We supply handling robots to machine builders, who set them into filling and packing cells. We need a floor-standing six-axis robot arm with a gripper for plastic trays of small drawn metal cups.

1. Volume is 1,500 a year.
2. It carries 20 kg at the tool mount, gripper included. At 20 kg, the load's centre of mass lies up to 70 mm ahead of the mounting face and 50 mm off its axis.
3. It reaches at least 1,500 mm from its upright axis to the wrist, all round the base, with no dead sector.
4. The first three axes turn at 150°/s or more, the last three at 300°/s or more.
5. With the gripper on, the wrist bends 120° either way. The tool turns 300° either way with its air connected.
6. It returns to a taught position within ±0.1 mm.
7. The tool mount is ISO 9409-1-40-4-M6.
8. The tray is 360 x 296 x 80 mm and weighs up to 2.5 kg full. Under its 38 mm rim, each 296 mm side has a recess 236 long, 42 high and 5 deep. The robot must stand the tray on a flat shelf, and keep hold of it if air or current fails.
9. Our control cabinet gives 200 V three-phase, 2.8 kVA. Air is at 0.5 MPa. Builders need at least 12 signal wires and one air line at the elbow for their own equipment.
10. Protection is IP54.
11. It holds its pose when power fails. If one of the first three axes runs away at full speed, it must be stopped mechanically.
12. What is fixed to the floor fits within 750 x 750 mm, on concrete with M16 bonded anchors. The whole weighs at most 420 kg and is craned in as one piece.
13. Any motor can be changed with the robot standing in its cell.

# The design

**What 20 kg does at full stretch**

I set the links at 760 mm (lower arm), 795 mm (forearm) and 140 mm (elbow offset), with the shoulder 150 mm ahead of the swing axis. Reach is 150 + 760 + √(140² + 795²) = 1,717 mm. The load's centre lies up to √(175² + 50²) = 182 mm from the wrist centre.

With estimated link masses, the shoulder holds (45×0.38 + 35×0.82 + 16×1.26 + 4×1.57 + 20×1.75) × 9.81 = 1,050 N m. The elbow holds (35×0.06 + 16×0.5 + 4×0.81 + 20×0.99) × 9.81 = 325 N m. Roll and bend hold 20×9.81×0.182 = 36 N m, plus about 2 N m for the wrist itself.

**Choices that shape the arm**

| Choice | Alternative | Why it loses |
|---|---|---|
| Lower arm on one side | Forked arm | The shoulder motor ends 214 mm out on the near side. A second cheek would pass outside it and make the arm over 460 mm wide |
| Lower arm in ductile iron | Aluminium | With the load on, the arm bends 268×0.76/(170 GPa × 7.5×10⁶ mm⁴) = 0.16 mrad; aluminium at 70 GPa gives 0.39 |
| Cycloidal reducers on axes 1 to 3 | Strain-wave unit, as on roll | The 147 mm unit is rated at 76 N m; the shoulder needs 1,050 |
| Bend and twist motors in the forearm | Motors behind the elbow, with nested shafts through the roll axis | Two 1.5 kg motors add only 15 N m at the elbow, and only wires pass through the roll axis |
| Air swivel at the tool | Hose loop round the tool | 600° of turn at 40 mm radius takes up 420 mm of hose |
| Tipping swing stop | Two fixed 16 mm pins | At 223 mm radius they cost 4° each way and leave a dead sector |

The one-sided arm has a price: some 75 kg hangs 200 mm beside it and twists it by about 150 N m.

**Torque and speed, axis by axis**

| Axis | Static need, N m | Motor × ratio, N m | Reducer, N m | Joint rating, N m | Speed |
|---|---|---|---|---|---|
| Swing | none | 8.3×111 = 921 | 1,078 | 780 | 170°/s |
| Shoulder | 1,050 | 11.5×111 = 1,277 | 1,078 | 1,078 | 170°/s |
| Elbow | 325 | 3.8×121 = 460 | 412 | 390 | 175°/s |
| Roll | 38 | 1.27×1.6×50 = 102 | 76 | 39.2 | 355°/s |
| Bend | 38 | 0.7×0.8×100 = 56 | 40 | 39.2 | 345°/s |
| Twist | 10 | 0.7×50 = 35 | 25 | 19.6 | 525°/s |

The shoulder has under 3% in hand at full stretch, and about 1% with the valves on the elbow counted, so long holds there must be avoided. Top speeds also lie above the motors' rated speeds. The shoulder motor's 1.8 kW at 11.5 N m means 1,495 rpm, while 170°/s needs 170×111/6 = 3,145 rpm. Short moves only, to be agreed with the motor supplier.

**Backlash at 1.7 m**

The swing pinion has 0.08 mm of backlash on a 12.5 mm pitch radius. At the wrist that is 0.08/12.5/111 × 1,717 = 0.10 mm of lost motion, half of the ±0.1 mm band. The pinions are therefore case-hardened and ground in the bore. The shoulder pinion crosses the barrel, with its teeth 148 to 158 mm from the motor's face, so a 6908 bearing guides its far end. That bearing's seat is bored together with the reducer's.

**A wrist slim enough to fold**

The wrist body turns between the forearm's cheeks on two 60 x 78 x 10 bearings, 67 mm apart. With the bend axis upright and the load out sideways, each carries 36/0.067 = about 540 N radially, against 11.4 kN, and one also takes the load's 196 N axially. One belt drives the bend reducer. The other drives a shaft on the bend axis and a mitre pair to the twist reducer. The tool flange runs in a 40 x 65 x 10 crossed-roller bearing.

**Stopping a runaway**

On the swing axis a pin in the turret tips a lever on the base, so the turret runs about 4.5° past half a turn each way. I design for a run-in of 860 J. The lever is 9.53 mm of mild steel and folds at its 32 mm waist. It is meant to protect the castings, and is renewed afterwards; a thicker or stronger one would pass the load on to them. But folding takes 235 MPa × 9.53 × 32²/4 = 573 N m, so 860 J bends it by 1.5 rad, or 86°, and the pin can ride over it. The waist must be reshaped, and the load on the castings worked out with it.

On shoulder and elbow, a lug on the lower arm meets polyurethane buffers 1° beyond the working range. Their steel blocks are held by five M12 and three M10 screws. What buffers and screws take of a run-in is still to be worked out.

**Tray and air**

The jaws are 235.6 mm long and enter the 236 mm recesses on bevelled ends, so the tray hangs by its rim. The near cylinder (280 N) shuts onto its own end stop and sets the position. The far one (180 N) has 5 mm of stroke left and presses the tray against it. Without current the spring-return valve keeps the jaws shut; without air, check valves on the cylinders do.

Two hoses feed a ring on the wrist's nose. The hub inside it turns with the tool and has two air grooves between three O-rings.

**Pieces and processes at 1,500 a year**

| Pieces | Material | Process |
|---|---|---|
| Base | Grey iron | Sand cast, milled |
| Turret, lower arm | Ductile iron | Sand cast, milled |
| Elbow housing, wrist body | A356-T6 | Sand cast, milled |
| Neck, forearm, elbow cover | A356 (first two T6) | Gravity die cast, milled |
| Side covers | A380 | Pressure die cast, milled |
| Pinions | 16MnCr5 | Turned, slotted, hobbed, hardened, ground |
| Roll shaft, trunnions, wrist shafts, clamp parts, tool flange | C45 | Turned, milled |
| Motor bases, pulleys, wrist nose and caps, twist carrier, swivel | 6061 | Turned, milled |
| Floor plate | S235 | Plasma cut, drilled |
| Panel, covers, brackets, motor plates, lever | S235 | Laser cut, some bent |
| Stop blocks; gripper | C45; 6061 | Milled |
| Cable liner; glide ring | Acetal | Turned; laser cut |
| Gaskets, arm guard | NBR | Die cut |

Castings have 1.5° of draft and, on the main machined faces, 2 or 3 mm of stock. Each pinion has a 19 mm groove before its teeth for the hob, and an undercut where slotting tool and grinding wheel run out.

Motors, reducers, bearings, seals, belts, cylinders and valves are bought. Every motor has a brake and an absolute encoder.

**Wires through turning joints**

An 880 mm loop lies in the base round the swing axis, loose in grease on an acetal ring. The trunk then climbs through the turret and inside the lower arm. A spiral guard covers it where it crosses shoulder and elbow. Wrist wires run along the roll axis and twist by 200° over about 350 mm.

**Assembly and service**

The turret hangs beside the open base while the loop is clamped, then goes down and is bolted from below. Elbow, wrist and forearm are built on benches. The swing motor lifts out under the barrel: there is 86 mm above its encoder, and pinion and screw need 77. The grease port in the bend cap takes only an M5 x 5 screw, since a longer one would reach the flexspline.

**Check against the brief**

| Need | Verdict |
|---|---|
| 1 Volume | Processes chosen for it; not costed |
| 2 Load | Static torques lie within the ratings on estimated masses. The shoulder's 1,050 N m, plus some 15 for the valves on the elbow, leaves little of its 1,078: to be confirmed by weighing. Roll and bend use 38 of 39.2 N m on a guessed 2 for the wrist, which must be weighed too. Moment ratings of the swing and roll units to be confirmed |
| 3 Reach | Met: 1,717 mm against 1,500, all round with ±180° of swing |
| 4 Speed | Geared for 170°/s and 345°/s or more; to be tested under load |
| 5 Wrist travel | Joints give 140° and 360°. With its side bars either side of the forearm, the gripper clears the casting by 30 mm at 120° and touches it before 140°. Turned a quarter, it meets the forearm's hose clamp near 100°, so 120° is missed there. The cell's program must limit both. It must also keep the tray off the turret. Hose loop to be tested. For 120° at every turn of the tool, the gripper must stand further ahead, since without the clamp its side bars would still meet the casting near 108°, and the air hoses' conduit must be led clear of it, since the turned gripper would strike its arch over the forearm. How far ahead, and what that adds to the bend torque, has to be worked out |
| 6 Repeatability | To be tested |
| 7 Tool mount | Met: four M6 on a 40 mm circle, 50 mm spigot, 25 mm bore, 6 mm dowel hole |
| 8 Tray | Grip not shown: the jaws have 236 − 235.6 = 0.4 mm of play, which the moulded recess's tolerance may use up. The buyer has to give it, and the jaws' length must follow. Holding on air failure to be tested. Shelf met only if it ends within 60 mm behind the tray, because the wrist hangs lower than the tray's feet; missed on a deeper table. The gripper must hold the tray lower, by the 52 − 43 = 9 mm that the forearm's fork hangs below the feet, plus a clearance to be worked out. A lower tray also meets the shoulder reducer's case sooner when the wrist folds down, so the limits that keep it off the turret have to be worked out with it |
| 9 Supply | 16 wires and one spare 6 mm air line: met. Motor ratings add up to 4.5 kW, and the shoulder alone takes 1,050 × 2.97 = 3.1 kW lifting at full stretch at 170°/s. So 2.8 kVA isn't shown: the draw over a cycle has to be worked out, and the buyer asked what peak the cabinet gives |
| 10 IP54 | Lip seals, V-ring and gaskets; to be tested |
| 11 Holding, stops | Brakes fitted; the shoulder's must hold 1,065/111 = 9.6 N m, to be confirmed and tested. Stops fitted, but not shown to stop a runaway: lever and buffers stay open as above |
| 12 Floor, mass, lifting | Size and mass met: 648 x 600 mm over the rear sockets, against 750 x 750. Mass estimated at 280 + 75 + 8 = 363 kg, against 420. "One piece" met: the robot is craned in bolted to its plate, and comes down over anchors bonded beforehand by a template. Two eyes take a sling with 1 m legs, and either alone would hold 800 kg. With the lower arm 30° back and the elbow folded, the robot alone hangs level. The plate draws the centre of mass 75×35/363 = 7 mm back from under the eyes, some 250 mm below them, so the whole hangs less than 2° out of level |
| 13 Motors | Met: the swing motor has the 77 mm it needs, two come off from outside and three from under covers, with the arm propped while a motor and its brake are off |

The floor plate spreads the anchors to 516 x 486 mm. A shoulder peak of 2,690 N m alone then pulls 2,690/0.486/2 = 2.8 kN on each of the two anchors on the lifted side, against 4.0 kN at the base's own 335 mm bolt square. The anchors' rating in the buyer's concrete has to be confirmed.

The model below doesn't yet have the gripper further ahead and the conduit led clear that row 5 needs, nor the lower tray that row 8 needs, nor the reshaped lever that row 11 needs. I can't release it until both misses are put right and row 8's grip, row 9's supply and row 11's stops are shown to hold.

design.py (build123d, millimetres) builds the pieces and their assembly, and ends with product, the parts list, where each made piece names the folder of its shop programs. Part 1 of 6:

FILE: design.py
"""Six-axis handling robot for 20 kg, with floor plate, valves and tray gripper. In each link's frame -x is ahead, +y the lower arm's side and +z up."""
import contextlib
import functools
import math
from types import SimpleNamespace as Sizes

from build123d import *


# ---- Axes and pose
SHOULDER_AHEAD, SHOULDER_HIGH, ARM_LONG, ELBOW_OFFSET, FOREARM_LONG, WRIST_LONG = 150, 505, 760, 140, 795, 105
ARM_LEAN, FOREARM_DIP = 9, 51  # degrees back from upright, and down from level; the tool is level

# ---- Shop sizes
DRAFT, STOCK, FIT, EDGE = 1.5, 3, 0.04, 0.5  # casting draft, machining stock, play of a spigot, lead-in chamfer
TIGHT, TIGHT_LARGE = 0.012, 0.02  # press of a small and of a large bearing ring
SLIP = 0.01  # play of a bearing ring that slides onto its seat
DOWEL = Sizes(floor=(12, 40), carrier=(8, 20), neck=(6, 12), spline=(3, 16))  # pins that clock each link to the next
PITCH = {3: 0.5, 4: 0.7, 5: 0.8, 6: 1, 8: 1.25, 10: 1.5, 12: 1.75, 16: 2}  # ISO 261
CLEAR = {3: 3.4, 4: 4.5, 5: 5.5, 6: 6.6, 8: 9, 10: 11, 12: 13.5, 16: 18}  # ISO 273
HEAD = {3: 5.5, 4: 7, 5: 8.5, 6: 10, 8: 13, 10: 16, 12: 18, 16: 24}  # ISO 4762
HEX_KEY = {3: 2.5, 4: 3, 5: 4, 6: 5, 8: 6, 10: 8, 12: 10, 16: 14}
FIXTURE_HOLE = 7  # the large castings are screwed to the mill's plate through these
THIN, SHEET, THICK, PLATE = 1.21, 3.04, 4.76, 6.35  # stock gauges

# ---- Bought drives
LARGE = Sizes(od=244, flange=26, body=206, spigot=36, front=50, carrier=182, out=56, pcd=226, m=10, n=16, out_pcd=150, out_n=12, well=174, base_pcd=188,
              base_m=6, outlet=(76, 0), module=1.25, pinion=20, wheel=55, crank=22)  # cycloidal reducers 1 and 2
SMALL = Sizes(od=190, flange=22, body=160, spigot=26, front=34, carrier=135, out=40, pcd=175, m=8, n=12, out_pcd=100, out_n=8, well=133, base_pcd=143, base_m=5,
              outlet=(0, -58), module=1, pinion=17, wheel=51, crank=16)  # cycloidal reducer 3
RING_PINS, CRANKS, REDUCER_BORE = 40, (90, 210, 330), 32  # each reducer's ring pins, the angles of its cranks, and the grease's way through its middle
REDUCER = {"swing": LARGE, "shoulder": LARGE, "elbow": SMALL}
INPUT_GAP, CARRIER_PILOT, MOTOR_BASE_T = 52, 4, 22  # motor face to reducer; depth of a carrier's recess
MAIN_SHAFT = dict(pilot_h=5, shaft=22, shoulder=8, tip=36, tip_m=6, key=(6, 20))
MOTOR = {"swing": Sizes(side=130, across=165, flange=12, pcd=145, m=8, pilot=110, stator=100, brake=42, cap=84, cap_l=36, socket=26, mouth=80, **MAIN_SHAFT),
         "shoulder": Sizes(side=180, across=220, flange=16, pcd=200, m=12, pilot=114.3, stator=62, brake=36, cap=84, cap_l=36, socket=26, mouth=110,
                           **MAIN_SHAFT),
         "elbow": Sizes(side=100, across=130, flange=10, pcd=115, m=6, pilot=95, stator=92, brake=36, cap=76, cap_l=28, socket=21, mouth=64, **MAIN_SHAFT),
         "wrist": Sizes(side=60, across=80, flange=6, pcd=70, m=4, pilot=50, pilot_h=3, brake=30, cap=44, cap_l=22, shaft=10, shoulder=9.5, tip=22, tip_m=4,
                        key=(3, 8), socket=0, mouth=29, stator=56)}
MOTOR["roll"] = Sizes(**{**vars(MOTOR["wrist"]), "stator": 78})
PINION = Sizes(hub=40, hub_to=41, teeth_from=60, tip=70, backlash=0.08, bore_to=38, undercut=(28.4, 4))  # from the motor's face
ROLL = Sizes(od=147, flange=11, pcd=132, n=12, body=115, depth=32.5, out=25, out_d=97, out_pcd=72, bore=36, shaft=44, in_d=54, in_pcd=45, in_end=39.5)  # hollow strain wave unit 32
CUP = Sizes(od=70, wide=7.5, pcd=62, n=12, teeth=50.8, deep=21.3, boss=32, boss_t=4.2, bore=16, boss_pcd=24, boss_n=8, boss_m=5, room=53, hub=21,
            hub_l=5.5, plug=7.2)  # strain wave cup set 20
BELT = Sizes(pitch=5, wide=9, back=1.2, land=0.57, groove=3.3, groove_deep=2.2, tip_r=0.45, tips=4.3)  # HTD 5M
PULLEY = Sizes(motor=25, bend=20, roll=40, stub=13, stub_l=1.5, rim=1.5, long=13, roll_long=11.5, mid=8, flange=44)
BELT_TEETH = {"roll": 75, "bend": 113, "twist": 160}
MITRE = Sizes(module=1.5, teeth=24, face=7, front=12.5, back=26, hub=24)  # from the cone's apex
# The tool flange's crossed roller bearing
CROSSED_D = 40  # bore
CROSSED_OD = 65  # outer diameter
CROSSED_B = 10  # width
CROSSED_PITCH = 52.0  # rollers' circle
CROSSED_ROLLER = 3.8  # roller diameter, about
CROSSED_SEAM = 65  # diameter at which the split shows
BEARING = {"686": (6, 13, 5), "6800": (10, 19, 5), "6900": (10, 22, 6), "6812": (60, 78, 10), "6908": (40, 62, 12),
           "crossed": (CROSSED_D, CROSSED_OD, CROSSED_B)}
PINION_SEAL, FLANGE_SEAL, LIP_PRESS, CORD = (40, 62, 7), (50, 62, 5), 0.4, 2  # lip seals and O-ring cord
BEND_SEAL, INPUT_SEAL = (70, 78, 5), (13, 19, 3)  # lip seals of the trunnions, and of the bend and cross shafts
V_RING = Sizes(d=380, seat=159, high=6.5, body=3.5)  # between base and turret
GREASE = Sizes(way=6, reach=22, hose=8, window=22, wrist_m=5, cap=(-25, 0), nose=70)  # passages, room for the gun's coupler, and the wrist's ports
GROOVE_DEEP, GROOVE_WIDE = 1.55, 3  # O-ring grooves
THIN_CORD = Sizes(d=1, deep=0.78, wide=1.4)  # the wrist's O-rings and their grooves
GASKET = Sizes(t=1, fitted=0.8, rim=15)  # flat rubber under the elbow cover and the connector panel
SEAL_WASHER, SHIM, FLOAT = 1, 1, 0.3  # under a plug or a screw in grease; nominal shim; end room of a floating bearing
BEND_SHIM, DRAW = (60.1, 66, 0.5), 0.8  # nominal shim of a bend bearing; a wrist shaft ends so far short of the stack that its screw clamps
THICK_WASHER = (4.3, 12, 1.6)  # DIN 7349, on the twist shaft's end

# ---- End stops, a little beyond the controller's ranges
SHOULDER_RANGE, ELBOW_RANGE, OVERRUN = (-110, 155), (-80, 210), 1  # degrees forward from upright, and up from square
LEVER = Sizes(t=9.53, hub=21, seat=218, rib=80, rib_high=157, pivot=46, pin=84, nose=141, nose_r=8, waist=16, tilt=14, dog=183,
              dog_seat=213)  # the dog tips it over, so the turret gets past 180 degrees each way; in a crash it folds at its waist
STOP_PIN, PIN_PRESS = (16, 40), 0.06  # coiled spring pins, drawn solid and as fitted
PIVOT = Sizes(d=16, long=20, sunk=7, m=12, thread=18, head=(24, 11), washer=(17, 24, 2))  # the lever has end play even at the plate's thickest
STOP_LUG = Sizes(d=32, clear=14, r={"shoulder": 142, "elbow": 115}, behind=17)
STOP_BUFFER = Sizes(d=40, long={"shoulder": 30, "elbow": 15}, out=2, m=8, stud=10)  # its axis lies so far outside the lug's path
STOP_SHAPE = dict(crest=36, gap=2, corner=2, sink=13)
STOP_BLOCK = {"shoulder": Sizes(high=54, back=150, m=12, screw=60, thread=22, holes=[polar(137, 90 + 10 * k) for k in range(-2, 3)], **STOP_SHAPE),
              "elbow": Sizes(high=41, back=146, m=10, screw=45, thread=20, holes=[(0, 110), (-13, 134), (13, 134)], **STOP_SHAPE)}  # from the joint's axis

# ---- Floor plate and base
FLOOR = Sizes(long=630, wide=600, t=25.4, anchors=(516, 486), stud=56, corner=5, edge=1)
BASE = Sizes(holes=335, foot=380, foot_r=24, foot_h=26, spot=35, drum=192, flare=201, high=165, inside=181, floor=20, pedestal=101, seat=70, under=48,
             under_r=89, relief=6, relief_r=168, drain=30, plug_high=142)
BOX = Sizes(back=300, wide=250, high=152, wall=16, window=(110, 90))  # connector box
PANEL_SCREWS = [(y, z) for y in (-114, 0, 114) for z in (-68, 68)]
SOCKET = Sizes(high=26, deep=14)  # heavy-duty sizes 24B for power and 16B for signals
SOCKETS = {"Panel socket": Sizes(at=-78, flange=(43, 140), body=(34, 111), holes=(32, 130)),
           "Signal socket": Sizes(at=-27, flange=(43, 113), body=(34, 85), holes=(32, 103))}
BOARD = Sizes(long=64, wide=44, t=1.6, holes=(56, 36), stand=10, at=(62, 30))
BATTERY = Sizes(d=18, long=52, clip=(70, -27))
AIR_INLETS, EARTH_STUD, GREASE_INLET = [(38, -46), (64, -46)], (92, -46), (12, -46)
LOOP = Sizes(r=152, clip_at=35, low=(150, 23), high=(153, 204), hole_at=-12, hole=50, hole_seat=220)  # the harness's rolling loop round axis 1
GLIDE = Sizes(radii=(117, 172), span=(58, 285), t=2, screws=124, tape=(34, 134), tape_t=0.3)  # what the loop runs on

# ---- Turret
SWING_SEAT = BASE.seat + LARGE.out
SKIRT = Sizes(r=207, inside=183, low=167, lip=188, step=196, step_high=214, terrace=178, deck=224, crown=232, roof=207, boss=123)
BARREL = Sizes(r=152, flat=123, corners=(36, 105), near=-128, seat=96, wall=15, motor=-80, fins=(-126, -110, -94, -78, 78, 94, 110, 126, 140), fin=8, blend=6)
NEST = Sizes(long=112, high=118, arm=66, neck=70, tip=52, round=(22, 10), seat=187, seat_r=50, flange_r=30, turn=45)  # the cross-shaped well of the shoulder motor, whose flange stands on a corner
COLUMN = Sizes(front=-217, far=92, corners=(38, 18), top=416, back=((345, -4), (250, 66)), shoulder=((320, -136), (340, -112)), wall=13,
               toe=178, haunch=(36, 50), edge=12, foot=22)  # back and shoulder: heights with their x and y
PARTITION = Sizes(end_wall=18, core=100, near=30, hub=(86, 18), far=44, room=(160, 274), outlet=(0, -131))  # bears the long pinion and keeps the grease out of the barrel
MOTOR_WAY = Sizes(steps=((74, 446), (48, 478)), wall=12)  # room under the barrel to lift out the swing motor
LEDGE = Sizes(front=-233, near=-149, fades=((-163, -146), (-133, -123)), far=122, low=270, high=300, blend=5, buffer=(-213, 105))
TOP_PAD = Sizes(wide=82, near=-20, high=675, step_wide=58, step=((-112, 657), (-88, 658), (-66, 662), (-46, 668), (-18, 672)))
EYES = [(-44, -42, 624), (-26, 72, 600)]  # for a two-leg sling: with the lower arm 30 degrees back and the elbow folded, the robot hangs level, and within 2 degrees with its floor plate
TURRET_POST, DECK_POST, DECK_CLIP = (-33, 108, 340), (135, -95, 240), (135, 50, 240)

# ---- Lower arm: outlines as circles (x, height, radius), hollow where the radius is negative
ARM_OUTLINE = [(0, 0, 101), (628, 335, -600), (428, 500, -400), (0, ARM_LONG, 96)]
ARM = Sizes(inner=155, parting=168, ends=186, outer=246, wall=9, edge=8, relief=8, ramp=(40, 128, 600, 706), room=(112, 238, 640), root_floor=178, way=-35,
            mouth=64, clip_seat=200, clips=(118, 400, 630), bulkheads=(151, 596), bulkhead=12, port=34)
ARM_POCKETS = Sizes(at=(-68, 8), wide=30, low=132, high=214, deep=13)
ARM_PAD = Sizes(at=(-35, 322), size=(96, 30), high=5, holes=66, thread=11, backed=20)
ARM_PLUGS, PLUG_HOLE, RUBBER_PRESS = [(-72, 376), (-54, 484)], 20, 0.6
ARM_GUARD = Sizes(t=10, corners=[(-78, 504, 10), (-38, 504, 12), (-32, 535, 6), (20, 535, 20), (27, 618, 10), (-78, 618, 10)])
ARM_MARK = Sizes(at=(-24, 178), size=(30, 14), holes=16)
ARM_WINDOW = Sizes(size=(60, 250), cover=(96, 290), screws=[(x, s) for x in (-39, 39) for s in (-125, 0, 125)])

# ---- Elbow
ELBOW = Sizes(front=-204, back=-40, top=224, low=64, near=(-182, -172), far=(106, 92), round=(16, 44), wall=7, front_wall=24, rim=15, barrel=98, shroud=-58,
              seat=108, pocket=84, roll_seat=-200, collar=160, collar_to=-213, sill=103, pad=(-48, -70), pad_size=(14, 150), pad_high=227, pad_holes=110)
ELBOW_COVER = Sizes(deep=88, flange=6, inset=12, wall=3.5, top=178, near=-140, far=66)
ELBOW_COVER_SCREWS = [(-110, 215), (-35, 217), (45, 216), (-150, 113.5), (-40, 110.5), (70, 111.5), (-165, 165), (85, 165)]
ROLL_MOTOR_TURN = 12  # the belt's line above level
ELBOW_INLET, ELBOW_POST, ELBOW_OUTLET, ELBOW_CLIP = (-172, 186), (-168, 104), (-156, 100), (-186, -34)
USER_AIR, ELBOW_DATUM, BULKHEAD_STUD = (-106, 96), (-175, -165), 28
USER_SOCKET, SPARE_AIR = (-80, 178), (-88, 134)  # on the far side

# ---- Neck and forearm, back from the wrist centre
ROLL_SHAFT = Sizes(d=150, skirt=10, t=14, spigot=94, spigot_h=4)
LINER = Sizes(od=33, bore=19, flange=54, t=4, pcd=44, long=110)
NECK = Sizes(root=151, collar=42, tip=108, long=136, bore=88, floor=12, hole=46, pcd=124, pair=14, pocket_at=36, pocket_floor=52, pocket_wide=52,
             tip_pcd=66, tip_n=6)
FORE = Sizes(r=52, long=365, half=60, gap=45, gap_r=126, end=420, wall=6, room=(146, 404), plate_seat=56, window=64, hatch=(92, 72), trunnion=74,
             trunnion_seat=52, recess=90, trunnion_pcd=81, wire_hole=34, clip=(142, 0), clip_turn=15)
COVER = Sizes(r=50, flange=5, dome=46, deep=25, wall=2.5, edge=7, screws=[(x, z) for x in (100, 190, 280, 368) for z in (-45, 45)])
MOTOR_PLATE = Sizes(size=(94, 64), holes=(78, 44), slot=4, posts=[(39, 22), (39, -22), (-39, 0)])

# ---- Wrist, ahead of or beside the wrist centre
WRIST = Sizes(r=47, half=44, front=62, edge=9, web=28, bearing=28.5, relief=72, room=48, roof=20.5, bore_to=42, passage_to=11, pcd=78, n=8,
              brow=(40, 60, 50), brow_half=37)
BEND_SPLINE, TWIST_SPLINE, PULLEY_SEAT = WRIST.web + CUP.deep, 58, 65.5  # seats of the circular splines and of the pulleys
CAP_T, HUB_T, TRUNNION_T = 4.5, 3, 3.5  # flanges
NOSE = Sizes(collar=94, collar_to=77, d=87, bearing=82, end=90.5, cap_t=5, cap_d=69, cap_end=99, nip=0.25)  # the seats are short by nip, so that the narrowest rings are still clamped
TOOL = Sizes(pilot=50, bore=25, bore_deep=6, pcd=40, m=6, dowel=6)  # ISO 9409-1-40-4-M6
# The air swivel: a ring on the wrist's nose feeds two grooves in a hub on the tool flange, so that no hose crosses axis 6
SWIVEL = Sizes(od=80, flange=5, flat=39, bore=66, play=0.2, back=100, front=118, gap=0.5, seals=(102.5, 109, 115.5), ways=(105.75, 112.25), way=2.5,
               way_deep=1.5, m=3, inlets=8, outlet_r=27.5, outlets=13, spigot_h=3)
SWIVEL_CORD = Sizes(d=1.5, deep=1.28, wide=2)  # its O-rings and their grooves

# ---- Gripper and tray, ahead of the wrist centre
# The adapter plate sits on the swivel's hub, 13 ahead of the tool flange, and the wrist's hose loop ends on the swivel's ring
ADAPTER = Sizes(back=SWIVEL.front, t=16, wide=222, top=41, low=-36, corner=16, sink=7, flush=6, screws=(-103, -90, 90, 103))
CROSS = Sizes(back=120, long=386, wide=44, t=24, top=4, slot=(76, 8), slot_at=136, slot_deep=6, holes=22)
SIDE_BAR = Sizes(front=366, t=12, high=44, hose=(131, -11), hose_d=13, clip=182)  # the tray's feet stand lower than any part of the gripper
CYLINDER = Sizes(at=300, size=(68, 35), long=40, rods=28, rod=10, holes=(57, 24), sink=5, opening=10, ports=(11, 29), slots=(-21, -12, 12, 21), slot=(2.6, 4),
                 sole=(74, 6, 44), cap=3, flutes=(-4, 4))
# The near cylinder is the stronger and shuts onto its own end stop, which places the tray; the far one has stroke left, and presses the tray against it
BORE_AND_STROKE = {"near": (20, CYLINDER.opening), "far": (16, 15)}
JAW = Sizes(t=8, high=34, sink=4.5, play=0.2, lead=2.5, hole=(-82, 0))  # its bevelled ends wedge in between the tray's corner posts
TRAY = Sizes(back=166, long=296, wide=360, top=37, high=80, band=38, recess=5, post=30, wall=16, floor=46, pitch=21, rows=12, columns=15, filled=6, pocket=14,
             pocket_deep=14)
SLUG = (13, 40)

# ---- Valves and dress
VALVE_TILT = 20
BRACKET = Sizes(tab=(-8, 14), long=(92, 104), near=-88, step=50, far=124, radius=4)
MANIFOLD = Sizes(at=(51, -44), size=(54, 74, 48), foot=78, holes=(67, 56), inlet=(-10, 28), knob=(34, 21), filter=(40, 32, 22), filter_at=(-4, 24))  # its inside is left out
JUNCTION = Sizes(size=(42, 52, 56), foot=(54, 74), holes=(34, 63), crown=(10, 7), gland_high=31, cable=4.5, insert=14, pegs=(18, 15), roller=(7, -42, 3))
VALVES = Sizes(at=(28, 86), size=(146, 32, 28), feet=(22, 11, 54), holes=(76, 43), deck=18, stations=8, pitch=15, port_high=11, ports=(-2, 20),
               exhausts=(-50, -34, 38), socket=(-19, 8))  # its inside is left out
UNIT_FOOT = 6  # under the M4 screws of these three
TRUNK, UPPER, BRANCH, DRESS, CONDUIT, FOUR_HOSES, TWO_HOSES = 21, 18, 10, 23, 31, 10, 8  # bundles, and the bores of their clips
CLIP = Sizes(wide=14, foot=4, wall=2.3, lift=3)
CLAMP = {bore: Sizes(size=(50, 30), high=36, holes=33, screw=45) if bore < 26 else Sizes(size=(59, 30), high=42, holes=40, screw=50)
         for bore in (TRUNK, DRESS, CONDUIT)}  # DIN 3015-1, groups 3 and 4
AIR_ELBOW = {4: Sizes(m=5, pitch=0.8, stud=4, across=8, mouth=(18, 0, 10)), 6: Sizes(m=14, pitch=1.5, stud=16, across=17, mouth=(28, 0, 14)),
             GREASE.hose: Sizes(m=10, pitch=1, stud=7, across=17, mouth=(26, 0, 37))}  # push-in elbows, by hose
AIR_FITTING = Sizes(d=8, long=15, stud=3.5)  # straight, for a 4 mm hose
ELBOW_GLAND = Sizes(d=36, bore=20, neck=6, bend=20, mouth=52, turn=-60)
POST_LONG, WRIST_WIRES = 92, 7.5
SUPPORT = Sizes(at=(-120, 64), t=1.9, radius=2, wide=28, tail=8, foot=56, leg=108, holes=16, tie=98)


# ================================================================ Sketch and feature helpers
X, Y, Z = Vector(1, 0, 0), Vector(0, 1, 0), Vector(0, 0, 1)
UP, DOWN = (Align.CENTER, Align.CENTER, Align.MIN), (Align.CENTER, Align.CENTER, Align.MAX)
SLOPE, CENTRE = math.tan(math.radians(DRAFT)), [(0, 0)]
FEATURES = []


def piece(make):
    """A piece is built once, and keeps the list of its machined features."""
    @functools.cache
    @functools.wraps(make)
    def built(*size):
        FEATURES.clear()
        part = make(*size)
        part.features = list(FEATURES)
        return part
    return built


def side(at, out, along=None):
    """A face through the point at, which looks toward out."""
    return Plane(origin=at, z_dir=out, x_dir=along or (Y if abs(Vector(out).X) > 0.9 else X))


def level(z, out=Z):
    return side((0, 0, z), out)


def polar(r, angle):
    return r * math.cos(math.radians(angle)), r * math.sin(math.radians(angle))


def circle_of(pcd, n, start=None):
    return [polar(pcd / 2, (180 / n if start is None else start) + 360 * k / n) for k in range(n)]


def corners_of(long, wide, at=(0, 0)):
    return [(at[0] + i * long / 2, at[1] + j * wide / 2) for i, j in ((1, 1), (-1, 1), (-1, -1), (1, -1))]


def pair_of(apart):
    return [(-apart / 2, 0), (apart / 2, 0)]


def band(circles, inset=0):
    """The outline of tangent lines and arcs round circles (x, y, radius), anticlockwise."""
    rings, edges, normals = [(Vector(x, y), r - inset) for x, y, r in circles], [], []
    for (a, ra), (b, rb) in zip(rings, rings[1:] + rings[:1]):
        normals.append(math.atan2((b - a).Y, (b - a).X) - math.acos((ra - rb) / (b - a).length))
    on = lambda ring, t: ring[0] + Vector(math.cos(t), math.sin(t)) * ring[1]
    for k, ring in enumerate(rings):
        t0, t1 = normals[k - 1], normals[k]
        sweep = (t1 - t0) % math.tau if ring[1] > 0 else -((t0 - t1) % math.tau)
        edges += [Edge.make_three_point_arc(on(ring, t0), on(ring, t0 + sweep / 2), on(ring, t1)),
                  Edge.make_line(on(ring, t1), on(rings[(k + 1) % len(rings)], t1))]
    return Wire(edges)


def rounded(corners, wall=0):
    """The circles of an anticlockwise polygon with rounded corners (x, y, radius), or of its inside behind a wall."""
    circles = []
    for k, (x, y, r) in enumerate(corners):
        here = Vector(x, y)
        a, b = (here - Vector(*corners[k - 1][:2])).normalized(), (Vector(*corners[(k + 1) % len(corners)][:2]) - here).normalized()
        r = max(r - wall, min(r, 5)) if a.cross(b).Z > 0 else -r - wall
        centre = here + Z.cross(a + b) * ((r + wall) / (1 + a.dot(b)))
        circles.append((centre.X, centre.Y, r))
    return circles


def oblong(x0, x1, y0, y1, r):
    return rounded([(x0, y0, r), (x1, y0, r), (x1, y1, r), (x0, y1, r)])


def centred(at, size, r):
    return rounded([(x, y, r) for x, y in corners_of(*size, at)])


def flatted(x, z, r, flat, corner, back):
    """A circle with two upright flats and corners rounded in front and at the back."""
    (u, v), (p, q) = [(flat - c, math.sqrt((r - c - 0.1) ** 2 - (flat - c) ** 2) + 2.5) for c in (corner, back)]
    return [(x + p, z - q, back), (x + p, z + q, back), (x, z + 1, r - 0.5), (x - u, z + v, corner), (x - u, z - v, corner), (x, z - 1, r - 0.5)]


def drafted(on, circles, *heights, parting=0):
    """An outline drawn through heights above a plane, with draft away from the parting."""
    return Solid.make_loft([on.offset(h) * (band(circles, SLOPE * abs(h - parting))) for h in heights], ruled=True)


def sideways(circles, *ys, parting=0):
    """A side outline (x, z) drawn along y, with draft."""
    return drafted(Plane.XZ, circles, *[-y for y in ys], parting=-parting)


def boss(on, d, deep):
    """A round boss whose top is the face on."""
    return Solid.make_cone(d / 2 + SLOPE * deep, d / 2, deep, on.offset(-deep))


def softened(solid, axis, r, ends=(0, -1)):
    """The solid with the edges of its end faces rounded, or chamfered if the size is negative."""
    faces = solid.faces().sort_by(axis)
    edges = [e for k in ends for e in faces[k].edges()]
    return solid.fillet(r, edges) if r > 0 else solid.chamfer(-r, None, edges)


def blended(body, other, r):
    """Two solids joined, with a fillet along their seam."""
    joined = body.fuse(other).solid()
    return joined.fillet(r, [e for e in joined.edges() if all(solid.shell().distance_to(e @ 0.5) < 0.001 for solid in (body, other))]).solid()


def revolved(corners, on=Plane.XY):
    """A half section (radius, height, and a corner's radius if any, or its chamfer as a negative size) turned about the plane's normal."""
    sharp, outline = [Vector(c[0], 0, c[1]) for c in corners], []
    for k, (here, corner) in enumerate(zip(sharp, corners)):
        size = -min([0, *corner[2:]])
        outline += [here + (other - here).normalized() * size for other in (sharp[k - 1], sharp[(k + 1) % len(sharp)])] if size else [here]
    face = Face(Wire.make_polygon(outline))
    for r, z, round_by in (c for c in corners if len(c) > 2 and c[2] > 0):
        face = face.fillet_2d(round_by, [face.vertices().sort_by_distance((r, 0, z))[0]])
    return on * Solid.revolve(face, 360, Axis.Z)


def cut(kind, on, points, tool, **sizes):
    FEATURES.append(Sizes(kind=kind, on=on, points=points, **sizes))
    add([on.location * Pos(*p) * tool for p in points], mode=Mode.SUBTRACT)


def turned(start, outside, inside=(), edge=EDGE):
    """A turned body along z from start. Outside and inside are steps (diameter, up to z); its edges are chamfered."""
    steps = lambda rows: [(d / 2, z) for (d, to), since in zip(rows, [start] + [row[1] for row in rows]) for z in (since, to)]
    sharp, section = [Vector(*p) for p in steps(outside) + steps(inside or [(0, outside[-1][1])])[::-1]], []
    for k, here in enumerate(sharp):
        a, b = here - sharp[k - 1], sharp[(k + 1) % len(sharp)] - here
        c = min(edge, 0.3 * a.length, 0.3 * b.length) if a.cross(b).Z > 0 and here.X > 0 else 0
        section += [here - a.normalized() * c, here + b.normalized() * c] if c else [here]
    FEATURES.append(Sizes(kind="turn", section=[(p.X, p.Y) for p in section]))
    add(revolved(FEATURES[-1].section))


def grooved(d, z, deep=GROOVE_DEEP, wide=GROOVE_WIDE):
    """A groove in the diameter d, centred on z; for an O-ring unless it has other sizes."""
    FEATURES.append(Sizes(kind="groove", d=d, root=d - 2 * deep, z=z, wide=wide))
    add(revolved(corners_of(deep + 0.01, wide, (d / 2 - deep / 2 + 0.005, z))), mode=Mode.SUBTRACT)


def undercut(bore, d, z0, z1):
    """A groove of the diameter d in a bore."""
    FEATURES.append(Sizes(kind="undercut", bore=bore, d=d, z0=z0, z1=z1))
    add(disc(d, z0, z1), mode=Mode.SUBTRACT)


def faced(on, size, spigot=0, rise=12):
    """Takes off the stock over a round or oblong face, and leaves a spigot standing."""
    if isinstance(size, tuple):
        tool = Pos(-size[0] / 2, -size[1] / 2) * Solid.make_box(*size, rise)
    else:
        tool = revolved([(spigot / 2, 0), (size / 2, 0), (size / 2, rise), (spigot / 2, rise)])
    cut("face", on, CENTRE, tool, size=size, spigot=spigot, rise=rise)


def bored(on, d, deep, lead=EDGE):
    """A bore with a flat floor; one with a lead-in is a seat of H7."""
    mouth = [(d / 2, -lead), (d / 2 + lead, 0)] if lead else [(d / 2, 0)]
    cut("bore", on, CENTRE, revolved([(0, 0), (0, -deep), (d / 2, -deep), *mouth]), d=d, deep=deep, lead=lead)


def pocketed(on, size, r, deep):
    ends = centred((0, 0), size, r) if size[1] > 2 * r else [(x, y, r) for x, y in pair_of(size[0] - 2 * r)]
    cut("pocket", on, CENTRE, Solid.extrude(Face(band(ends)), -Z * deep), size=size, r=r, deep=deep)


def drill_point(d, deep):
    return [(0, 0), (0, -deep - 0.3 * d), (d / 2, -deep)]


def drilled(on, points, d, deep):
    cut("drill", on, points, revolved([*drill_point(d, deep), (d / 2, 0)]), d=d, deep=deep)


def reamed(on, points, d, deep):
    core = d - (0.2 if d <= 13 else 0.5)
    cut("ream", on, points, revolved([*drill_point(core, deep + 1), (core / 2, -deep), (d / 2, -deep), (d / 2, 0)]), d=d, deep=deep, core=core,
        core_deep=deep + 1)


def sunk(on, points, d, deep):
    """Counterbores or spot faces."""
    cut("sink", on, points, Pos(0, 0, -deep) * Solid.make_cylinder(d / 2, deep), d=d, deep=deep)


def tapped(on, points, m, deep, pitch=None, through=False):
    pitch = pitch or PITCH[m]
    core, reach = round(m - pitch + 0.01, 1), deep + 2.5 * pitch * through
    section = [*drill_point(core, reach + 2 * pitch), (core / 2, -reach), (m / 2, -reach), (m / 2, 0)]
    cut("tap", on, points, revolved(section), d=m, pitch=pitch, long=deep, deep=reach, core=core, core_deep=reach + 2 * pitch)


def dowel_holes(on, points, size):
    """Each takes half of a pin, with a little room behind it."""
    reamed(on, points, size[0], size[1] / 2 + 0.5)


def dowel_slot(on, at, toward, d, deep):
    """A dowel's slot points at the spigot or the other dowel, and takes up the error in their distance."""
    slot = on.from_local_coords(at)
    pocketed(side(slot, on.z_dir, on.from_local_coords(toward) - slot), (1.25 * d, d), d / 2, deep)


def hole_and_slot(on, points, d, deep):
    reamed(on, points[:1], d, deep)
    dowel_slot(on, points[1], points[0], d, deep)


def carrier_slot(on, reducer):
    dowel_slot(on, (reducer.out_pcd / 2, 0), (0, 0), DOWEL.carrier[0], DOWEL.carrier[1] / 2 + 0.5)


def index_dot(at, out, d=4):
    """The two dots of an axis stand side by side at its zero."""
    drilled(side(at, out), CENTRE, d, d / 2)


def cast(outside, rooms):
    add(outside)
    for room in rooms:
        add(room, mode=Mode.SUBTRACT)


def key_shape(wide, long, high):
    return Solid.extrude(Face(band([(x, y, wide / 2) for x, y in pair_of(long - wide)])), Z * high)


def key_floor(d, wide, z):
    """The floor of a DIN 6885 keyseat on the +x side of a shaft along z."""
    return side((d / 2 - 0.6 * wide, 0, z), X, Z)


def keyseat(d, key, z):
    pocketed(key_floor(d, key[0], z).offset(0.6 * key[0]), key[::-1], key[0] / 2, 0.6 * key[0])


def keyway(d, wide, z0, z1):
    """A DIN 6885 keyway in a hub."""
    reach = round(d / 2 + 0.47 * wide, 1)
    FEATURES.append(Sizes(kind="keyway", wide=wide, reach=reach, z0=z0, z1=z1))
    add(Pos(0, -wide / 2, z0) * Solid.make_box(reach, wide, z1 - z0), mode=Mode.SUBTRACT)


def flank(module, teeth, backlash, radii):
    """Half a tooth's angle at each radius of a 20 degree involute."""
    base, inv = module * teeth / 2 * math.cos(math.radians(20)), lambda a: math.tan(a) - a
    return [(math.pi / 2 - backlash / module) / teeth + inv(math.radians(20)) - inv(math.acos(min(base / r, 1))) for r in radii]


def spur_face(module, teeth, backlash):
    root, tip = module * (teeth / 2 - 1.25), module * (teeth / 2 + 1)
    foot = max(module * teeth / 2 * math.cos(math.radians(20)), root + 0.2 * module)
    radii = [foot + (tip - foot) * k for k in (0, 0.4, 1)]
    half, edges = [math.degrees(a) for a in flank(module, teeth, backlash, radii)], []
    for mid in (360 * k / teeth for k in range(teeth)):
        rise, fall = ([polar(r, mid + way * a) for r, a in zip(radii, half)] for way in (-1, 1))
        edges += [Edge.make_line(polar(root, mid - half[0]), rise[0]), Edge.make_three_point_arc(*rise),
                  Edge.make_three_point_arc(rise[2], polar(tip, mid), fall[2]), Edge.make_three_point_arc(*fall[::-1]),
                  Edge.make_line(fall[0], polar(root, mid + half[0])), Edge.make_line(polar(root, mid + half[0]), polar(root, mid + 360 / teeth - half[0]))]
    return Face(Wire(edges))


def crank_places(r):
    return [polar(r.module * (r.pinion + r.wheel) / 2, angle) for angle in CRANKS]


def pitch_radius(teeth):
    return teeth * BELT.pitch / math.tau


def belt_centres(axis):
    """The distance at which the belt is taut."""
    r1, r2 = pitch_radius(DRIVEN[axis]), pitch_radius(PULLEY.motor)
    straight = BELT_TEETH[axis] * BELT.pitch - math.pi * (r1 + r2)
    return (straight + math.sqrt(straight ** 2 - 8 * (r1 - r2) ** 2)) / 4


# ================================================================ Faces on which pieces meet
DRIVEN = {"roll": PULLEY.roll, "bend": PULLEY.bend, "twist": PULLEY.motor}
PANEL_FACE, PANEL_CORNERS = side((BOX.back, 0, BOX.high / 2), X), [(*p, 6) for p in corners_of(BOX.wide - 6, BOX.high - 2)]
BASE_PLUG = side((-BASE.drum + 1, 0, BASE.plug_high), -X)
BASE_EARTH, ARM_EARTH = side((BASE.flare + 12, 78, 62), X), side((ARM.way - 17, ARM.clip_seat, 460), Y)
DECK_FIXTURE = [polar(SKIRT.inside - 16, angle) for angle in (-58, -48, 50, 70, 90, 110, 130)]  # plugged after machining
FEEDER_PAD = side((0, LEVER.dog_seat, SKIRT.lip + 3), Y)  # for the dog, and for the riser that feeds the deck
DECK_HOLE = side((*polar(LOOP.r, LOOP.hole_at), LOOP.hole_seat), Z)
CLIP_REACH = lambda bore: bore / 2 + 9  # from a clip's screw to its bundle
LOOP_LOW, LOOP_HIGH = (side((*polar(r, LOOP.clip_at), z), out, Vector(*polar(1, LOOP.clip_at))) for (r, z), out in ((LOOP.low, Z), (LOOP.high, -Z)))
GLIDE_SCREWS = [polar(GLIDE.screws, angle) for angle in (GLIDE.span[0] + 5, sum(GLIDE.span) / 2, GLIDE.span[1] - 5)]
FLOOR_DOWELS = [(-BASE.holes / 2, y) for y in (-130, 130)]
LEVER_SEAT, DOG_SEAT = side((0, -LEVER.seat, LEVER.pivot), -Y), side((0, LEVER.dog_seat, LEVER.dog), Y)
PIN_DEEP, DOG_DEEP = 28, 22  # of the stop pins in base and turret
TURRET_POST_FACE = side(TURRET_POST, Y, Plane.XZ.from_local_coords(polar(1, 30)))
CASE_SEAT = {"swing": level(SWING_SEAT, -Z), "shoulder": side((-SHOULDER_AHEAD, BARREL.seat, SHOULDER_HIGH), Y), "elbow": side((0, ELBOW.seat, 0), Y, -Z)}
PINION_EXTRA = {"swing": 0, "shoulder": BARREL.seat - LARGE.spigot - INPUT_GAP - BARREL.motor, "elbow": 0}
SHOULDER_MOTOR_SEAT = side((-SHOULDER_AHEAD, BARREL.motor, SHOULDER_HIGH), -Y, Plane.XZ.from_local_coords(polar(1, NEST.turn)))
PARTITION_FACE = side((-SHOULDER_AHEAD, PARTITION.far, SHOULDER_HIGH), Y)
PARTITION_BORE = PINION_SEAL[2] + 1 + BEARING["6908"][2]
TOP_FACE = side((-SHOULDER_AHEAD, (TOP_PAD.near + BARREL.seat) / 2, TOP_PAD.high), Z)
TOP_MARK = (ARM_MARK.at[0], (BARREL.seat - TOP_PAD.near - ARM_MARK.size[1]) / 2 - 1)  # its line meets that of the arm's mark when the arm is upright
TOP_MARK_SCREWS = [(TOP_MARK[0] + x, TOP_MARK[1]) for x, _ in pair_of(ARM_MARK.holes)]
ARM_SEATS = [(LARGE, side((0, BARREL.seat + LARGE.out, 0), -Y)), (SMALL, side((0, ELBOW.seat + SMALL.out, ARM_LONG), -Y, -Z))]
ARM_LUGS = [side((x, seat + STOP_LUG.clear, s), -Y) for seat, (x, s) in ((BARREL.seat, polar(STOP_LUG.r["shoulder"], 90 - STOP_LUG.behind)),
                                                                         (ELBOW.seat, (0, ARM_LONG - STOP_LUG.r["elbow"])))]
LUG_TRAVEL = {"shoulder": [STOP_LUG.behind - 90 - angle for angle in SHOULDER_RANGE[::-1]], "elbow": [-angle for angle in ELBOW_RANGE[::-1]]}  # on the case's seat
CARRIER_GRIP = 22  # metal under a carrier bolt's head
ARM_COVER_FACE = side((ARM.way, ARM.outer + 1, ARM.clips[1]), Y)
ARM_CLIP, ARM_CLAMPS = side((ARM.way - 14, ARM.clip_seat, ARM.clips[1]), Y), [side((ARM.way, ARM.clip_seat, s), Y) for s in ARM.clips[::2]]
ARM_PORTS = [side((ARM.way, ARM.clip_seat + CLAMP[TRUNK].high / 2, s), out) for s, out in zip(ARM.bulkheads, (-Z, Z))]
MARK_FACE = side((ARM_MARK.at[0], ARM.inner - 2, ARM_MARK.at[1]), -Y)
ARM_PAD_FACE = side((ARM_PAD.at[0], ARM.inner - ARM_PAD.high, ARM_PAD.at[1]), -Y)
ROLL_SEAT = side((ELBOW.roll_seat, 0, ELBOW_OFFSET), -X, Vector(0, *polar(1, 180 - ROLL_MOTOR_TURN)))
ROLL_PULLEY_SEAT = ROLL_SEAT.offset(-ROLL.in_end - PULLEY.long)
MOTOR_FACE = {"roll": Plane(ROLL_PULLEY_SEAT.location * Pos(belt_centres("roll"), 0, -MOTOR["wrist"].shoulder)),
              "bend": side((belt_centres("bend"), FORE.plate_seat, 0), Y), "twist": side((belt_centres("twist"), -FORE.plate_seat, 0), -Y)}
ELBOW_BACK = side((ELBOW.back, 0, 0), X)
ELBOW_PAD = side((*ELBOW.pad, ELBOW.pad_high), Z)
ELBOW_FAR = lambda at: side((at[0], ELBOW.seat, at[1]), Y)
ELBOW_POST_FACE = side(ELBOW_FAR(ELBOW_POST).origin, Y, Plane.XZ.from_local_coords(polar(1, 10)))
OUTLET_FACE = side((ELBOW_OUTLET[0], ELBOW.near[0], ELBOW_OUTLET[1]), -Y)
AIR_FACE = side((USER_AIR[0], ELBOW.near[0] + 3, USER_AIR[1]), -Y)
ELBOW_CLIP_FACE = side((*ELBOW_CLIP, ELBOW.top - 3), Z, -Y)
MANIFOLD_INLET = side((MANIFOLD.size[0] / 2, *MANIFOLD.inlet), X, -Y)
FILTER_FACE = side((MANIFOLD.filter_at[0], MANIFOLD.size[1] / 2, MANIFOLD.filter_at[1]), Y)
BOX_GLAND = side((0, -JUNCTION.size[1] / 2, JUNCTION.gland_high), -Y)
FORE_CLIP_FACE = side((*FORE.clip, FORE.r - 2), Z, Vector(*polar(1, FORE.clip_turn - 90)))
NECK_BOLTS = [polar(NECK.pcd / 2, a + b) for a in (45, 135, 225, 315) for b in (-NECK.pair, NECK.pair)]
FAR, NEAR, AHEAD = side((0, 0, 0), Y), side((0, 0, 0), -Y), side((0, 0, 0), -X)  # through the wrist centre
SUPPORT_FACE = side((*SUPPORT.at, ELBOW_OFFSET), X, -Y)
BEND_HUB_TOP, TWIST_SHIM, SHAFT_END = WRIST.web + CUP.boss_t + HUB_T, TWIST_SPLINE - CUP.plug - SHIM, PULLEY_SEAT + PULLEY.long - DRAW
SPLINE_DOWELS, CROSS_SEAL_SEAT = pair_of(CUP.pcd), PULLEY_SEAT - BEARING["6900"][2] - INPUT_SEAL[2] - 1
NOSE_PORT, WRIST_DRAIN = side((0, NOSE.collar / 2, GREASE.nose), Y), side((0, 0, -WRIST.r), -Z)
SHAFT_KEYS = {"bend": (BEND_SPLINE + 1, PULLEY_SEAT + PULLEY.long / 2), "cross": (MITRE.front + 7, PULLEY_SEAT + PULLEY.long / 2),
              "twist": (MITRE.front + 7, TWIST_SPLINE - 1)}
SHELF_SCREWS = corners_of(*MANIFOLD.holes, MANIFOLD.at) + corners_of(*VALVES.holes, (VALVES.at[0] + VALVES.feet[0], VALVES.at[1]))
VALVE_PORTS = side((0, -VALVES.size[1] / 2, VALVES.port_high), -Y)
SWIVEL_FLAT = side((-SWIVEL.flat, 0, sum(SWIVEL.ways) / 2), -X)
SWIVEL_INLETS = [side((-SWIVEL.flat, y, z), -X) for (y, _), z in zip(pair_of(SWIVEL.inlets), SWIVEL.ways)]
SWIVEL_OUTLETS = [(x, math.sqrt(SWIVEL.outlet_r ** 2 - x ** 2)) for x, _ in pair_of(SWIVEL.outlets)]
CROSS_AT = CROSS.back + CROSS.wide / 2
BAR_SCREWS, BAR_CLIP = [(CYLINDER.at - CROSS_AT + x, (SIDE_BAR.high - CROSS.t) / 2) for x, _ in pair_of(CROSS.holes)], (CYLINDER.at - SIDE_BAR.clip, -11)
PORT_FACE, PORTS_APART = side((0, CYLINDER.size[1] / 2, sum(CYLINDER.ports) / 2), Y), CYLINDER.ports[1] - CYLINDER.ports[0]
SIDE_PORT_FACE = side((CYLINDER.size[0] / 2, 0, sum(CYLINDER.ports) / 2), X, Z)


def behind(on, by=0):
    """The face that lies so far under a face, and looks the other way."""
    return side(on.offset(-by).origin, -on.z_dir, on.x_dir)


def stop_seat(axis):
    """The stop block's face on the case's seat; its y points to the middle of the arc that the lower arm's lug never enters."""
    return Plane(CASE_SEAT[axis].location * Rot(0, 0, sum(LUG_TRAVEL[axis]) / 2 + 90))


def buffer_seats(axis):
    """The stop block's two ends, whose buffers the lug meets just beyond each end of its travel."""
    b, r, (start, end) = STOP_BUFFER, STOP_LUG.r[axis], LUG_TRAVEL[axis]
    reach = 180 - (end - start) / 2 - OVERRUN - math.degrees(math.asin((STOP_LUG.d / 2 + SLOPE * b.d) / r))
    return [Plane(Rot(0, 0, -way * reach) * side((-way * b.long[axis], r + b.out, STOP_BLOCK[axis].high - b.d / 2), way * X).location) for way in (1, -1)]


def clamp_feet(on, bore):
    return [Plane(on.location * Pos(*p)) for p in pair_of(CLAMP[bore].holes)]


# ================================================================ Castings: each gives its outside as cast and its cored rooms, and is then machined
def reducer_seat(axis):
    """The bore and bolt circle for a cycloidal reducer and, at the bore's floor, those of the motor base."""
    r, on = REDUCER[axis], CASE_SEAT[axis]
    bored(on, r.body, r.spigot + INPUT_GAP, 1)
    tapped(on, circle_of(r.pcd, r.n), r.m, 22)
    tapped(on.offset(-r.spigot - INPUT_GAP), circle_of(r.base_pcd, 8), r.base_m, 2.8 * r.base_m, through=r is LARGE)


def earth_point(on):
    """A bare spot face and the thread for an earth wire's ring."""
    sunk(on.offset(3), CENTRE, 20, 3)
    tapped(on, CENTRE, 4, 8)


def clamp_seat(on, bore, spot, m=6, deep=12):
    """Spot faces and threads for a clamp, or for the two posts under it."""
    sunk(on.offset(3), pair_of(CLAMP[bore].holes), spot, 3)
    tapped(on, pair_of(CLAMP[bore].holes), m, deep)


def dress_seat(on):
    """A milled flat and the threads for a conduit's clamp."""
    pocketed(on.offset(3), tuple(v + 5 for v in CLAMP[DRESS].size), 7, 3)
    tapped(on, pair_of(CLAMP[DRESS].holes), 6, 11)


def stop_threads(axis):
    b = STOP_BLOCK[axis]
    tapped(stop_seat(axis), b.holes, b.m, b.thread)


@functools.cache
def base_casting():
    b, top = BASE, BASE.high + STOCK
    with BuildPart() as outside:
        add(softened(drafted(Plane.XY, centred((0, 0), (b.foot, b.foot), b.foot_r), -STOCK, b.foot_h, parting=-STOCK), Axis.Z, 4, [-1]))
        add(revolved([(0, -STOCK), (b.flare + 1, -STOCK), (b.flare, b.foot_h + 2, 3), (b.drum + 3.5, b.foot_h + 9, 12), (b.drum, top), (0, top)]))
        add(softened(drafted(Plane.XY, oblong(100, BOX.back + STOCK + 2.9, -BOX.wide / 2 - 2, BOX.wide / 2 + 2, 12), -STOCK, BOX.high, parting=-STOCK),
                     Axis.Z, 4, [-1]))
        add(softened(drafted(Plane.XY, oblong(-LEVER.rib / 2, LEVER.rib / 2, -LEVER.seat - STOCK - 2.9, -LOOP.r, 8), -STOCK, LEVER.rib_high, parting=-STOCK),
                     Axis.Z, 3, [-1]))  # rib for the stop lever
    with BuildPart() as room:
        crown = b.seat + CARRIER_PILOT + STOCK
        add(revolved([(0, -STOCK), (b.relief_r, -STOCK), (b.relief_r - 1, b.relief, -3), (b.under_r + 2, b.relief, -3), (b.under_r, b.under - 2, -2),
                      (b.drain, b.under - 2, -2), (b.drain, crown), (b.pedestal, crown), (b.pedestal + 6, b.floor, -6), (b.inside - 2, b.floor, -5),
                      (b.inside, top), (0, top)]))
        box = Solid.extrude(Plane.YZ.offset(b.flare + 4) * Face(band(centred((0, BOX.high / 2), (BOX.wide - 2.5 * BOX.wall, BOX.high - 2 * BOX.wall), 10))),
                            X * (BOX.back - b.flare + 10))
        add(softened(box, Axis.X, 6, [0]))
        extrude(Plane.YZ.offset(LOOP.r) * Face(band(oblong(-BOX.window[0] / 2, BOX.window[0] / 2, b.floor + 2, BOX.window[1], 12))), amount=70, dir=X)
        add(side((0, 0, b.seat - AIR_ELBOW[GREASE.hose].mouth[2]), X) * disc(GREASE.window, b.under_r - 10, b.pedestal + 20))
        add([*(boss(on.offset(2), 16, 10) for on in clamp_feet(LOOP_LOW, TRUNK)), boss(BASE_EARTH.offset(2), 18, 12)], mode=Mode.SUBTRACT)
    return outside.part, [room.part]

@piece
def make_base():
    b = BASE
    with BuildPart() as base:
        cast(*base_casting())
        drilled(level(b.relief, -Z), circle_of(2 * LOOP.r, 8, -12), FIXTURE_HOLE, b.floor - b.relief + 1)
        faced(side(((BOX.back - b.flare) / 2, 0, 0), -Z), (BOX.back + b.flare + 20, 2 * LEVER.seat + 20))
        sunk(level(b.under - 6, -Z), circle_of(LARGE.out_pcd, LARGE.out_n), 20, 6)
        faced(level(b.high), 2 * b.flare)
        faced(level(V_RING.seat), 2 * b.flare, V_RING.d)
        faced(level(b.seat + CARRIER_PILOT), 2 * b.pedestal + 10)
        bored(level(b.seat + CARRIER_PILOT), LARGE.carrier, CARRIER_PILOT)
        drilled(level(b.seat), circle_of(LARGE.out_pcd, LARGE.out_n), CLEAR[12], CARRIER_GRIP + 1)
        carrier_slot(level(b.seat), LARGE)
        sunk(level(b.foot_h + 1), corners_of(b.holes, b.holes), b.spot, 3)
        drilled(level(0, -Z), corners_of(b.holes, b.holes), CLEAR[16], b.foot_h + 2)
        hole_and_slot(level(0, -Z), FLOOR_DOWELS, DOWEL.floor[0], b.foot_h + 1)
        clamp_seat(LOOP_LOW, TRUNK, 20)
        tapped(level(b.floor), GLIDE_SCREWS, 4, 8)
        index_dot((SKIRT.r + 9, 0, BOX.high), Z)
        faced(Plane(LEVER_SEAT.location * Pos(0, LEVER.rib_high / 2 - LEVER.pivot)), (LEVER.rib + 6, LEVER.rib_high + 10))
        bored(LEVER_SEAT, PIVOT.d, PIVOT.sunk)  # the screw's shoulder takes the shear here
        tapped(LEVER_SEAT.offset(-PIVOT.sunk), CENTRE, PIVOT.m, PIVOT.thread + 3)
        reamed(LEVER_SEAT, [(0, LEVER.pin)], STOP_PIN[0], PIN_DEEP)
        faced(PANEL_FACE, (BOX.wide + 10, BOX.high + 10))
        tapped(PANEL_FACE, PANEL_SCREWS, 5, 11)
        earth_point(BASE_EARTH)
        sunk(BASE_PLUG.offset(4), CENTRE, 20, 4)
        tapped(BASE_PLUG, CENTRE, 10, 11, 1, through=True)  # the cable loop is greased through this
    return base.part


def column(wall=0):
    """The turret's column, or the motor bay in it, which is open behind. Its flat front stands on the skirt's rim, into which its corners run out;
    its near side steps in under the barrel."""
    c, s = COLUMN, SKIRT
    (z0, y0), (z1, y1) = c.shoulder
    low, high, front = s.low - 40, c.top + 40, c.front + wall
    across = [(y0, low - 40, 5), (c.far, low - 40, 5), (c.far, high, 5), (y1, high, 5), (y1, z1, 14), (y0, z0, 42)]
    back = [(c.back[1][1] + 14, low, 9), *((x, z, 60) for z, x in c.back[::-1]), (c.back[0][1] - 42, c.top, 9)]
    plan = [(front, 0, 300), (front + SLOPE * s.r, -s.r, 5), (s.r, -s.r, 5), (s.r, s.r, 5), (front + SLOPE * s.r, s.r, 5)]
    body = Solid.extrude(Plane.YZ.offset(c.front - 9) * Face(band(rounded(across, wall))), X * 2 * s.r)
    body = (body & Solid.extrude(Pos(0, 0, low - 1) * Face(band(rounded(plan))), Z * (c.top - low + 2))).solid()
    for way, r in zip((-1, 1), c.corners):
        upright = [e for e in body.edges() if e.bounding_box().max.X < front + 9 and way * e.center().Y > 50 and e.bounding_box().size.Z > 1]
        body = body.fillet(r - wall, upright)
    body &= Pos(3 * wall, 0) * sideways(rounded([(-2 * s.r, low, 9), *back, (-2 * s.r, c.top, 9)]), -s.r, 0, s.r)
    haunch = revolved([(0, c.toe), (s.r - 1, c.toe), (s.r + 4 * c.haunch[0], c.toe + 4 * c.haunch[1]), (2 * s.r, high), (0, high)])
    if wall:
        return body.solid()
    body = (body & haunch).solid()
    return body.fillet(c.edge, [e for e in body.edges() if (at := e @ 0.5).Z > c.toe + 0.1 and haunch.shell().distance_to(at) < 0.001]).solid()


def column_foot():
    """The cove in which the column's near side runs out on the skirt's steps."""
    c, s, near = COLUMN, SKIRT, COLUMN.shoulder[0][1]
    cove = [(near + 4, s.roof + 2, 1), (near + 4, s.deck + 3 * c.foot, 1), (near - 3, s.deck + 3, c.foot), (near - 2 * c.foot, s.deck - 4, 1),
            (near - 2 * c.foot, s.roof + 2, 1)]
    strip = Solid.extrude(Plane.YZ.offset(c.front) * Face(band(rounded(cove))), X * (c.back[1][1] - c.front - c.foot))
    return (strip & revolved([(0, s.lip), (s.step - 3, s.lip), (s.step - 6, s.step_high), (s.terrace - c.foot, c.top), (0, c.top)])).solid()


def ledge():
    """The rib across the column's front, which runs round the near corner and fades into the side."""
    e = LEDGE
    plan = [(e.front, 0, 300), (e.front - 1.5 * SLOPE * e.near, e.near, 30), (*e.fades[0], 40), (*e.fades[1], 10), (e.fades[0][0] + 15, e.far - 62, 10),
            (e.front + 49, e.far, 16), (e.front + 1.5 * SLOPE * e.far, e.far, 14)]
    thickness = sideways(oblong(e.front - 20, 0, e.low, e.high, 8), e.near - 10, 0, e.far + 10)
    rib = (Solid.extrude(Face(band(rounded(plan))), Z * SHOULDER_HIGH) & thickness).solid()
    flats = [f for f in rib.faces() if abs(f.normal_at().Z) > 0.9]
    return rib.fillet(5, [edge for edge in rib.edges() if sum(any(edge.is_same(g) for g in f.edges()) for f in flats) == 1])


def nest():
    """The well between the barrel's four finned corners, as cast."""
    n, floor = NEST, BARREL.motor - STOCK
    quarter = [(n.long, n.arm, n.round[0]), (n.neck, n.neck, n.round[1]), (n.tip, n.high, n.round[0])]
    half = quarter + [(-x, z, r) for x, z, r in quarter[::-1]]
    outline = [(way * x - SHOULDER_AHEAD, way * z + SHOULDER_HIGH, r) for way in (1, -1) for x, z, r in half]
    mouth = BARREL.near - BARREL.fin - 1
    return softened(sideways(rounded(outline, SLOPE * (mouth - floor)), mouth, floor, parting=mouth), Axis.Y, 3, [-1])


def motor_way(wall=0):
    """The room that the swing motor's case and encoder take when lifted, or the wall round it."""
    (r0, z0), (r1, z1) = ((r + wall, z + wall) for r, z in MOTOR_WAY.steps)
    return revolved([(0, LEDGE.high - 4), (r0, LEDGE.high - 4), (r0, z0, -3 - wall / 2), (r1, z0, -3), (r1, z1, -3 - wall / 2), (0, z1)])


@functools.cache
def turret_casting():
    s, b, p, x, z = SKIRT, BARREL, PARTITION, -SHOULDER_AHEAD, SHOULDER_HIGH
    far, low = b.seat + STOCK, SWING_SEAT - STOCK
    barrel = softened(sideways(flatted(x, z, b.r + 2, b.flat + 2, *b.corners), b.near, 0, far), Axis.Y, 6, [0])
    deck = revolved([(0, low), (s.boss + 2, low), (s.boss + 2, s.low - STOCK), (s.r, s.low - STOCK), (s.r, s.lip, 4), (s.step, s.lip + 1, -2),
                     (s.step - 1, s.step_high, 5), (s.terrace + 2, s.step_high + 1, -2), (s.terrace, s.deck, 4), (0, s.crown)])
    pad = sideways(oblong(x - TOP_PAD.wide / 2 - 2, x + TOP_PAD.wide / 2 + 2, z + b.flat, TOP_PAD.high + STOCK + 2, 5), TOP_PAD.near, 0, far - 1)
    half = lambda y: TOP_PAD.step_wide / 2 + 2 + SLOPE * y
    step = Solid.make_loft([Plane.XZ.offset(-y) * band(oblong(x - half(y), x + half(y), z + b.flat, high, 5)) for y, high in TOP_PAD.step])
    with BuildPart() as outside:
        add([deck, column_foot(), blended(blended(column(), ledge(), LEDGE.blend), barrel, b.blend), pad, step])
        for high in b.fins:
            reach = min(b.flat, math.sqrt(b.r ** 2 - high ** 2)) - 14
            add(softened(sideways(oblong(x - reach, x + reach - 12, z + high - b.fin / 2, z + high + b.fin / 2, 3), b.near - b.fin + 1, b.near + 1,
                                  parting=b.near + 1), Axis.Y, 2, [0]))
        add(nest(), mode=Mode.SUBTRACT)
        for (ex, ey, ez), ys in zip(EYES, ((EYES[0][1] - 18, 0, 18), (-18, 0, EYES[1][1] + 18))):
            add(sideways(oblong(ex - 30, ex + 14, ez - 40, ez + 3, 5), *ys))
        add(sideways(oblong(DECK_POST[0] - 16, DECK_POST[0] + 16, s.roof + 2, DECK_POST[2] + 5, 6), DECK_POST[1] - 18, 0, 18 - DECK_POST[1]))  # rib across the deck
        add([*(boss(on.offset(2), 26, 30) for on in clamp_feet(TURRET_POST_FACE, CONDUIT)), boss(FEEDER_PAD, 48, DOG_DEEP + 5)])
    with BuildPart() as bay:
        add(column(COLUMN.wall))
        add([barrel, disc(3 * s.r, 0, s.crown - 2)], mode=Mode.SUBTRACT)
        seat, bore = SWING_SEAT + LARGE.spigot + INPUT_GAP - STOCK, LARGE.body / 2 - STOCK
        add(revolved([(0, low - 20), (s.inside, low - 15), (s.inside, s.roof, -6), (s.boss + 1, s.roof, -4), (s.boss, low), (bore, low), (bore, seat, -2),
                      (LARGE.well / 2, seat), (LARGE.well / 2 + 1, DECK_POST[2] + 20), (0, DECK_POST[2] + 20)]))
        far_wall = Pos(-s.r, COLUMN.far - COLUMN.wall, s.deck) * Solid.make_box(2 * s.r, 40, 60)
        add([far_wall, Pos(s.boss - 12, -s.r, s.deck) * Solid.make_box(40, 2 * s.r, 40),
             *(boss(on.offset(2), 16, 10) for on in clamp_feet(LOOP_HIGH, TRUNK))], mode=Mode.SUBTRACT)
        add(motor_way())
    with BuildPart() as hollow:
        add(softened(sideways([(u, v, r - b.wall) for u, v, r in flatted(x, z, b.r, b.flat, *b.corners)], b.motor + p.end_wall, 0, p.near), Axis.Y, -5))
        add([motor_way(MOTOR_WAY.wall), boss(side((x, p.hub[1], z), -Y), p.hub[0], p.far - p.hub[1])], mode=Mode.SUBTRACT)
        neck, floor = PINION.hub / 2 + 5, b.seat - LARGE.spigot - 3
        add(softened(sideways(centred((x, z), p.room, 70), p.far, floor + 2, parting=floor + 2), Axis.Y, -3))
        add(revolved([(0, b.motor - STOCK - 1), (p.core / 2, b.motor - STOCK - 1), (p.core / 2, b.motor + p.end_wall + 3), (neck, b.motor + p.end_wall + 3),
                      (neck, floor), (bore, floor), (bore, far + 1), (0, far + 1)], side((x, 0, z), Y)))
    return outside.part, [bay.part, hollow.part]
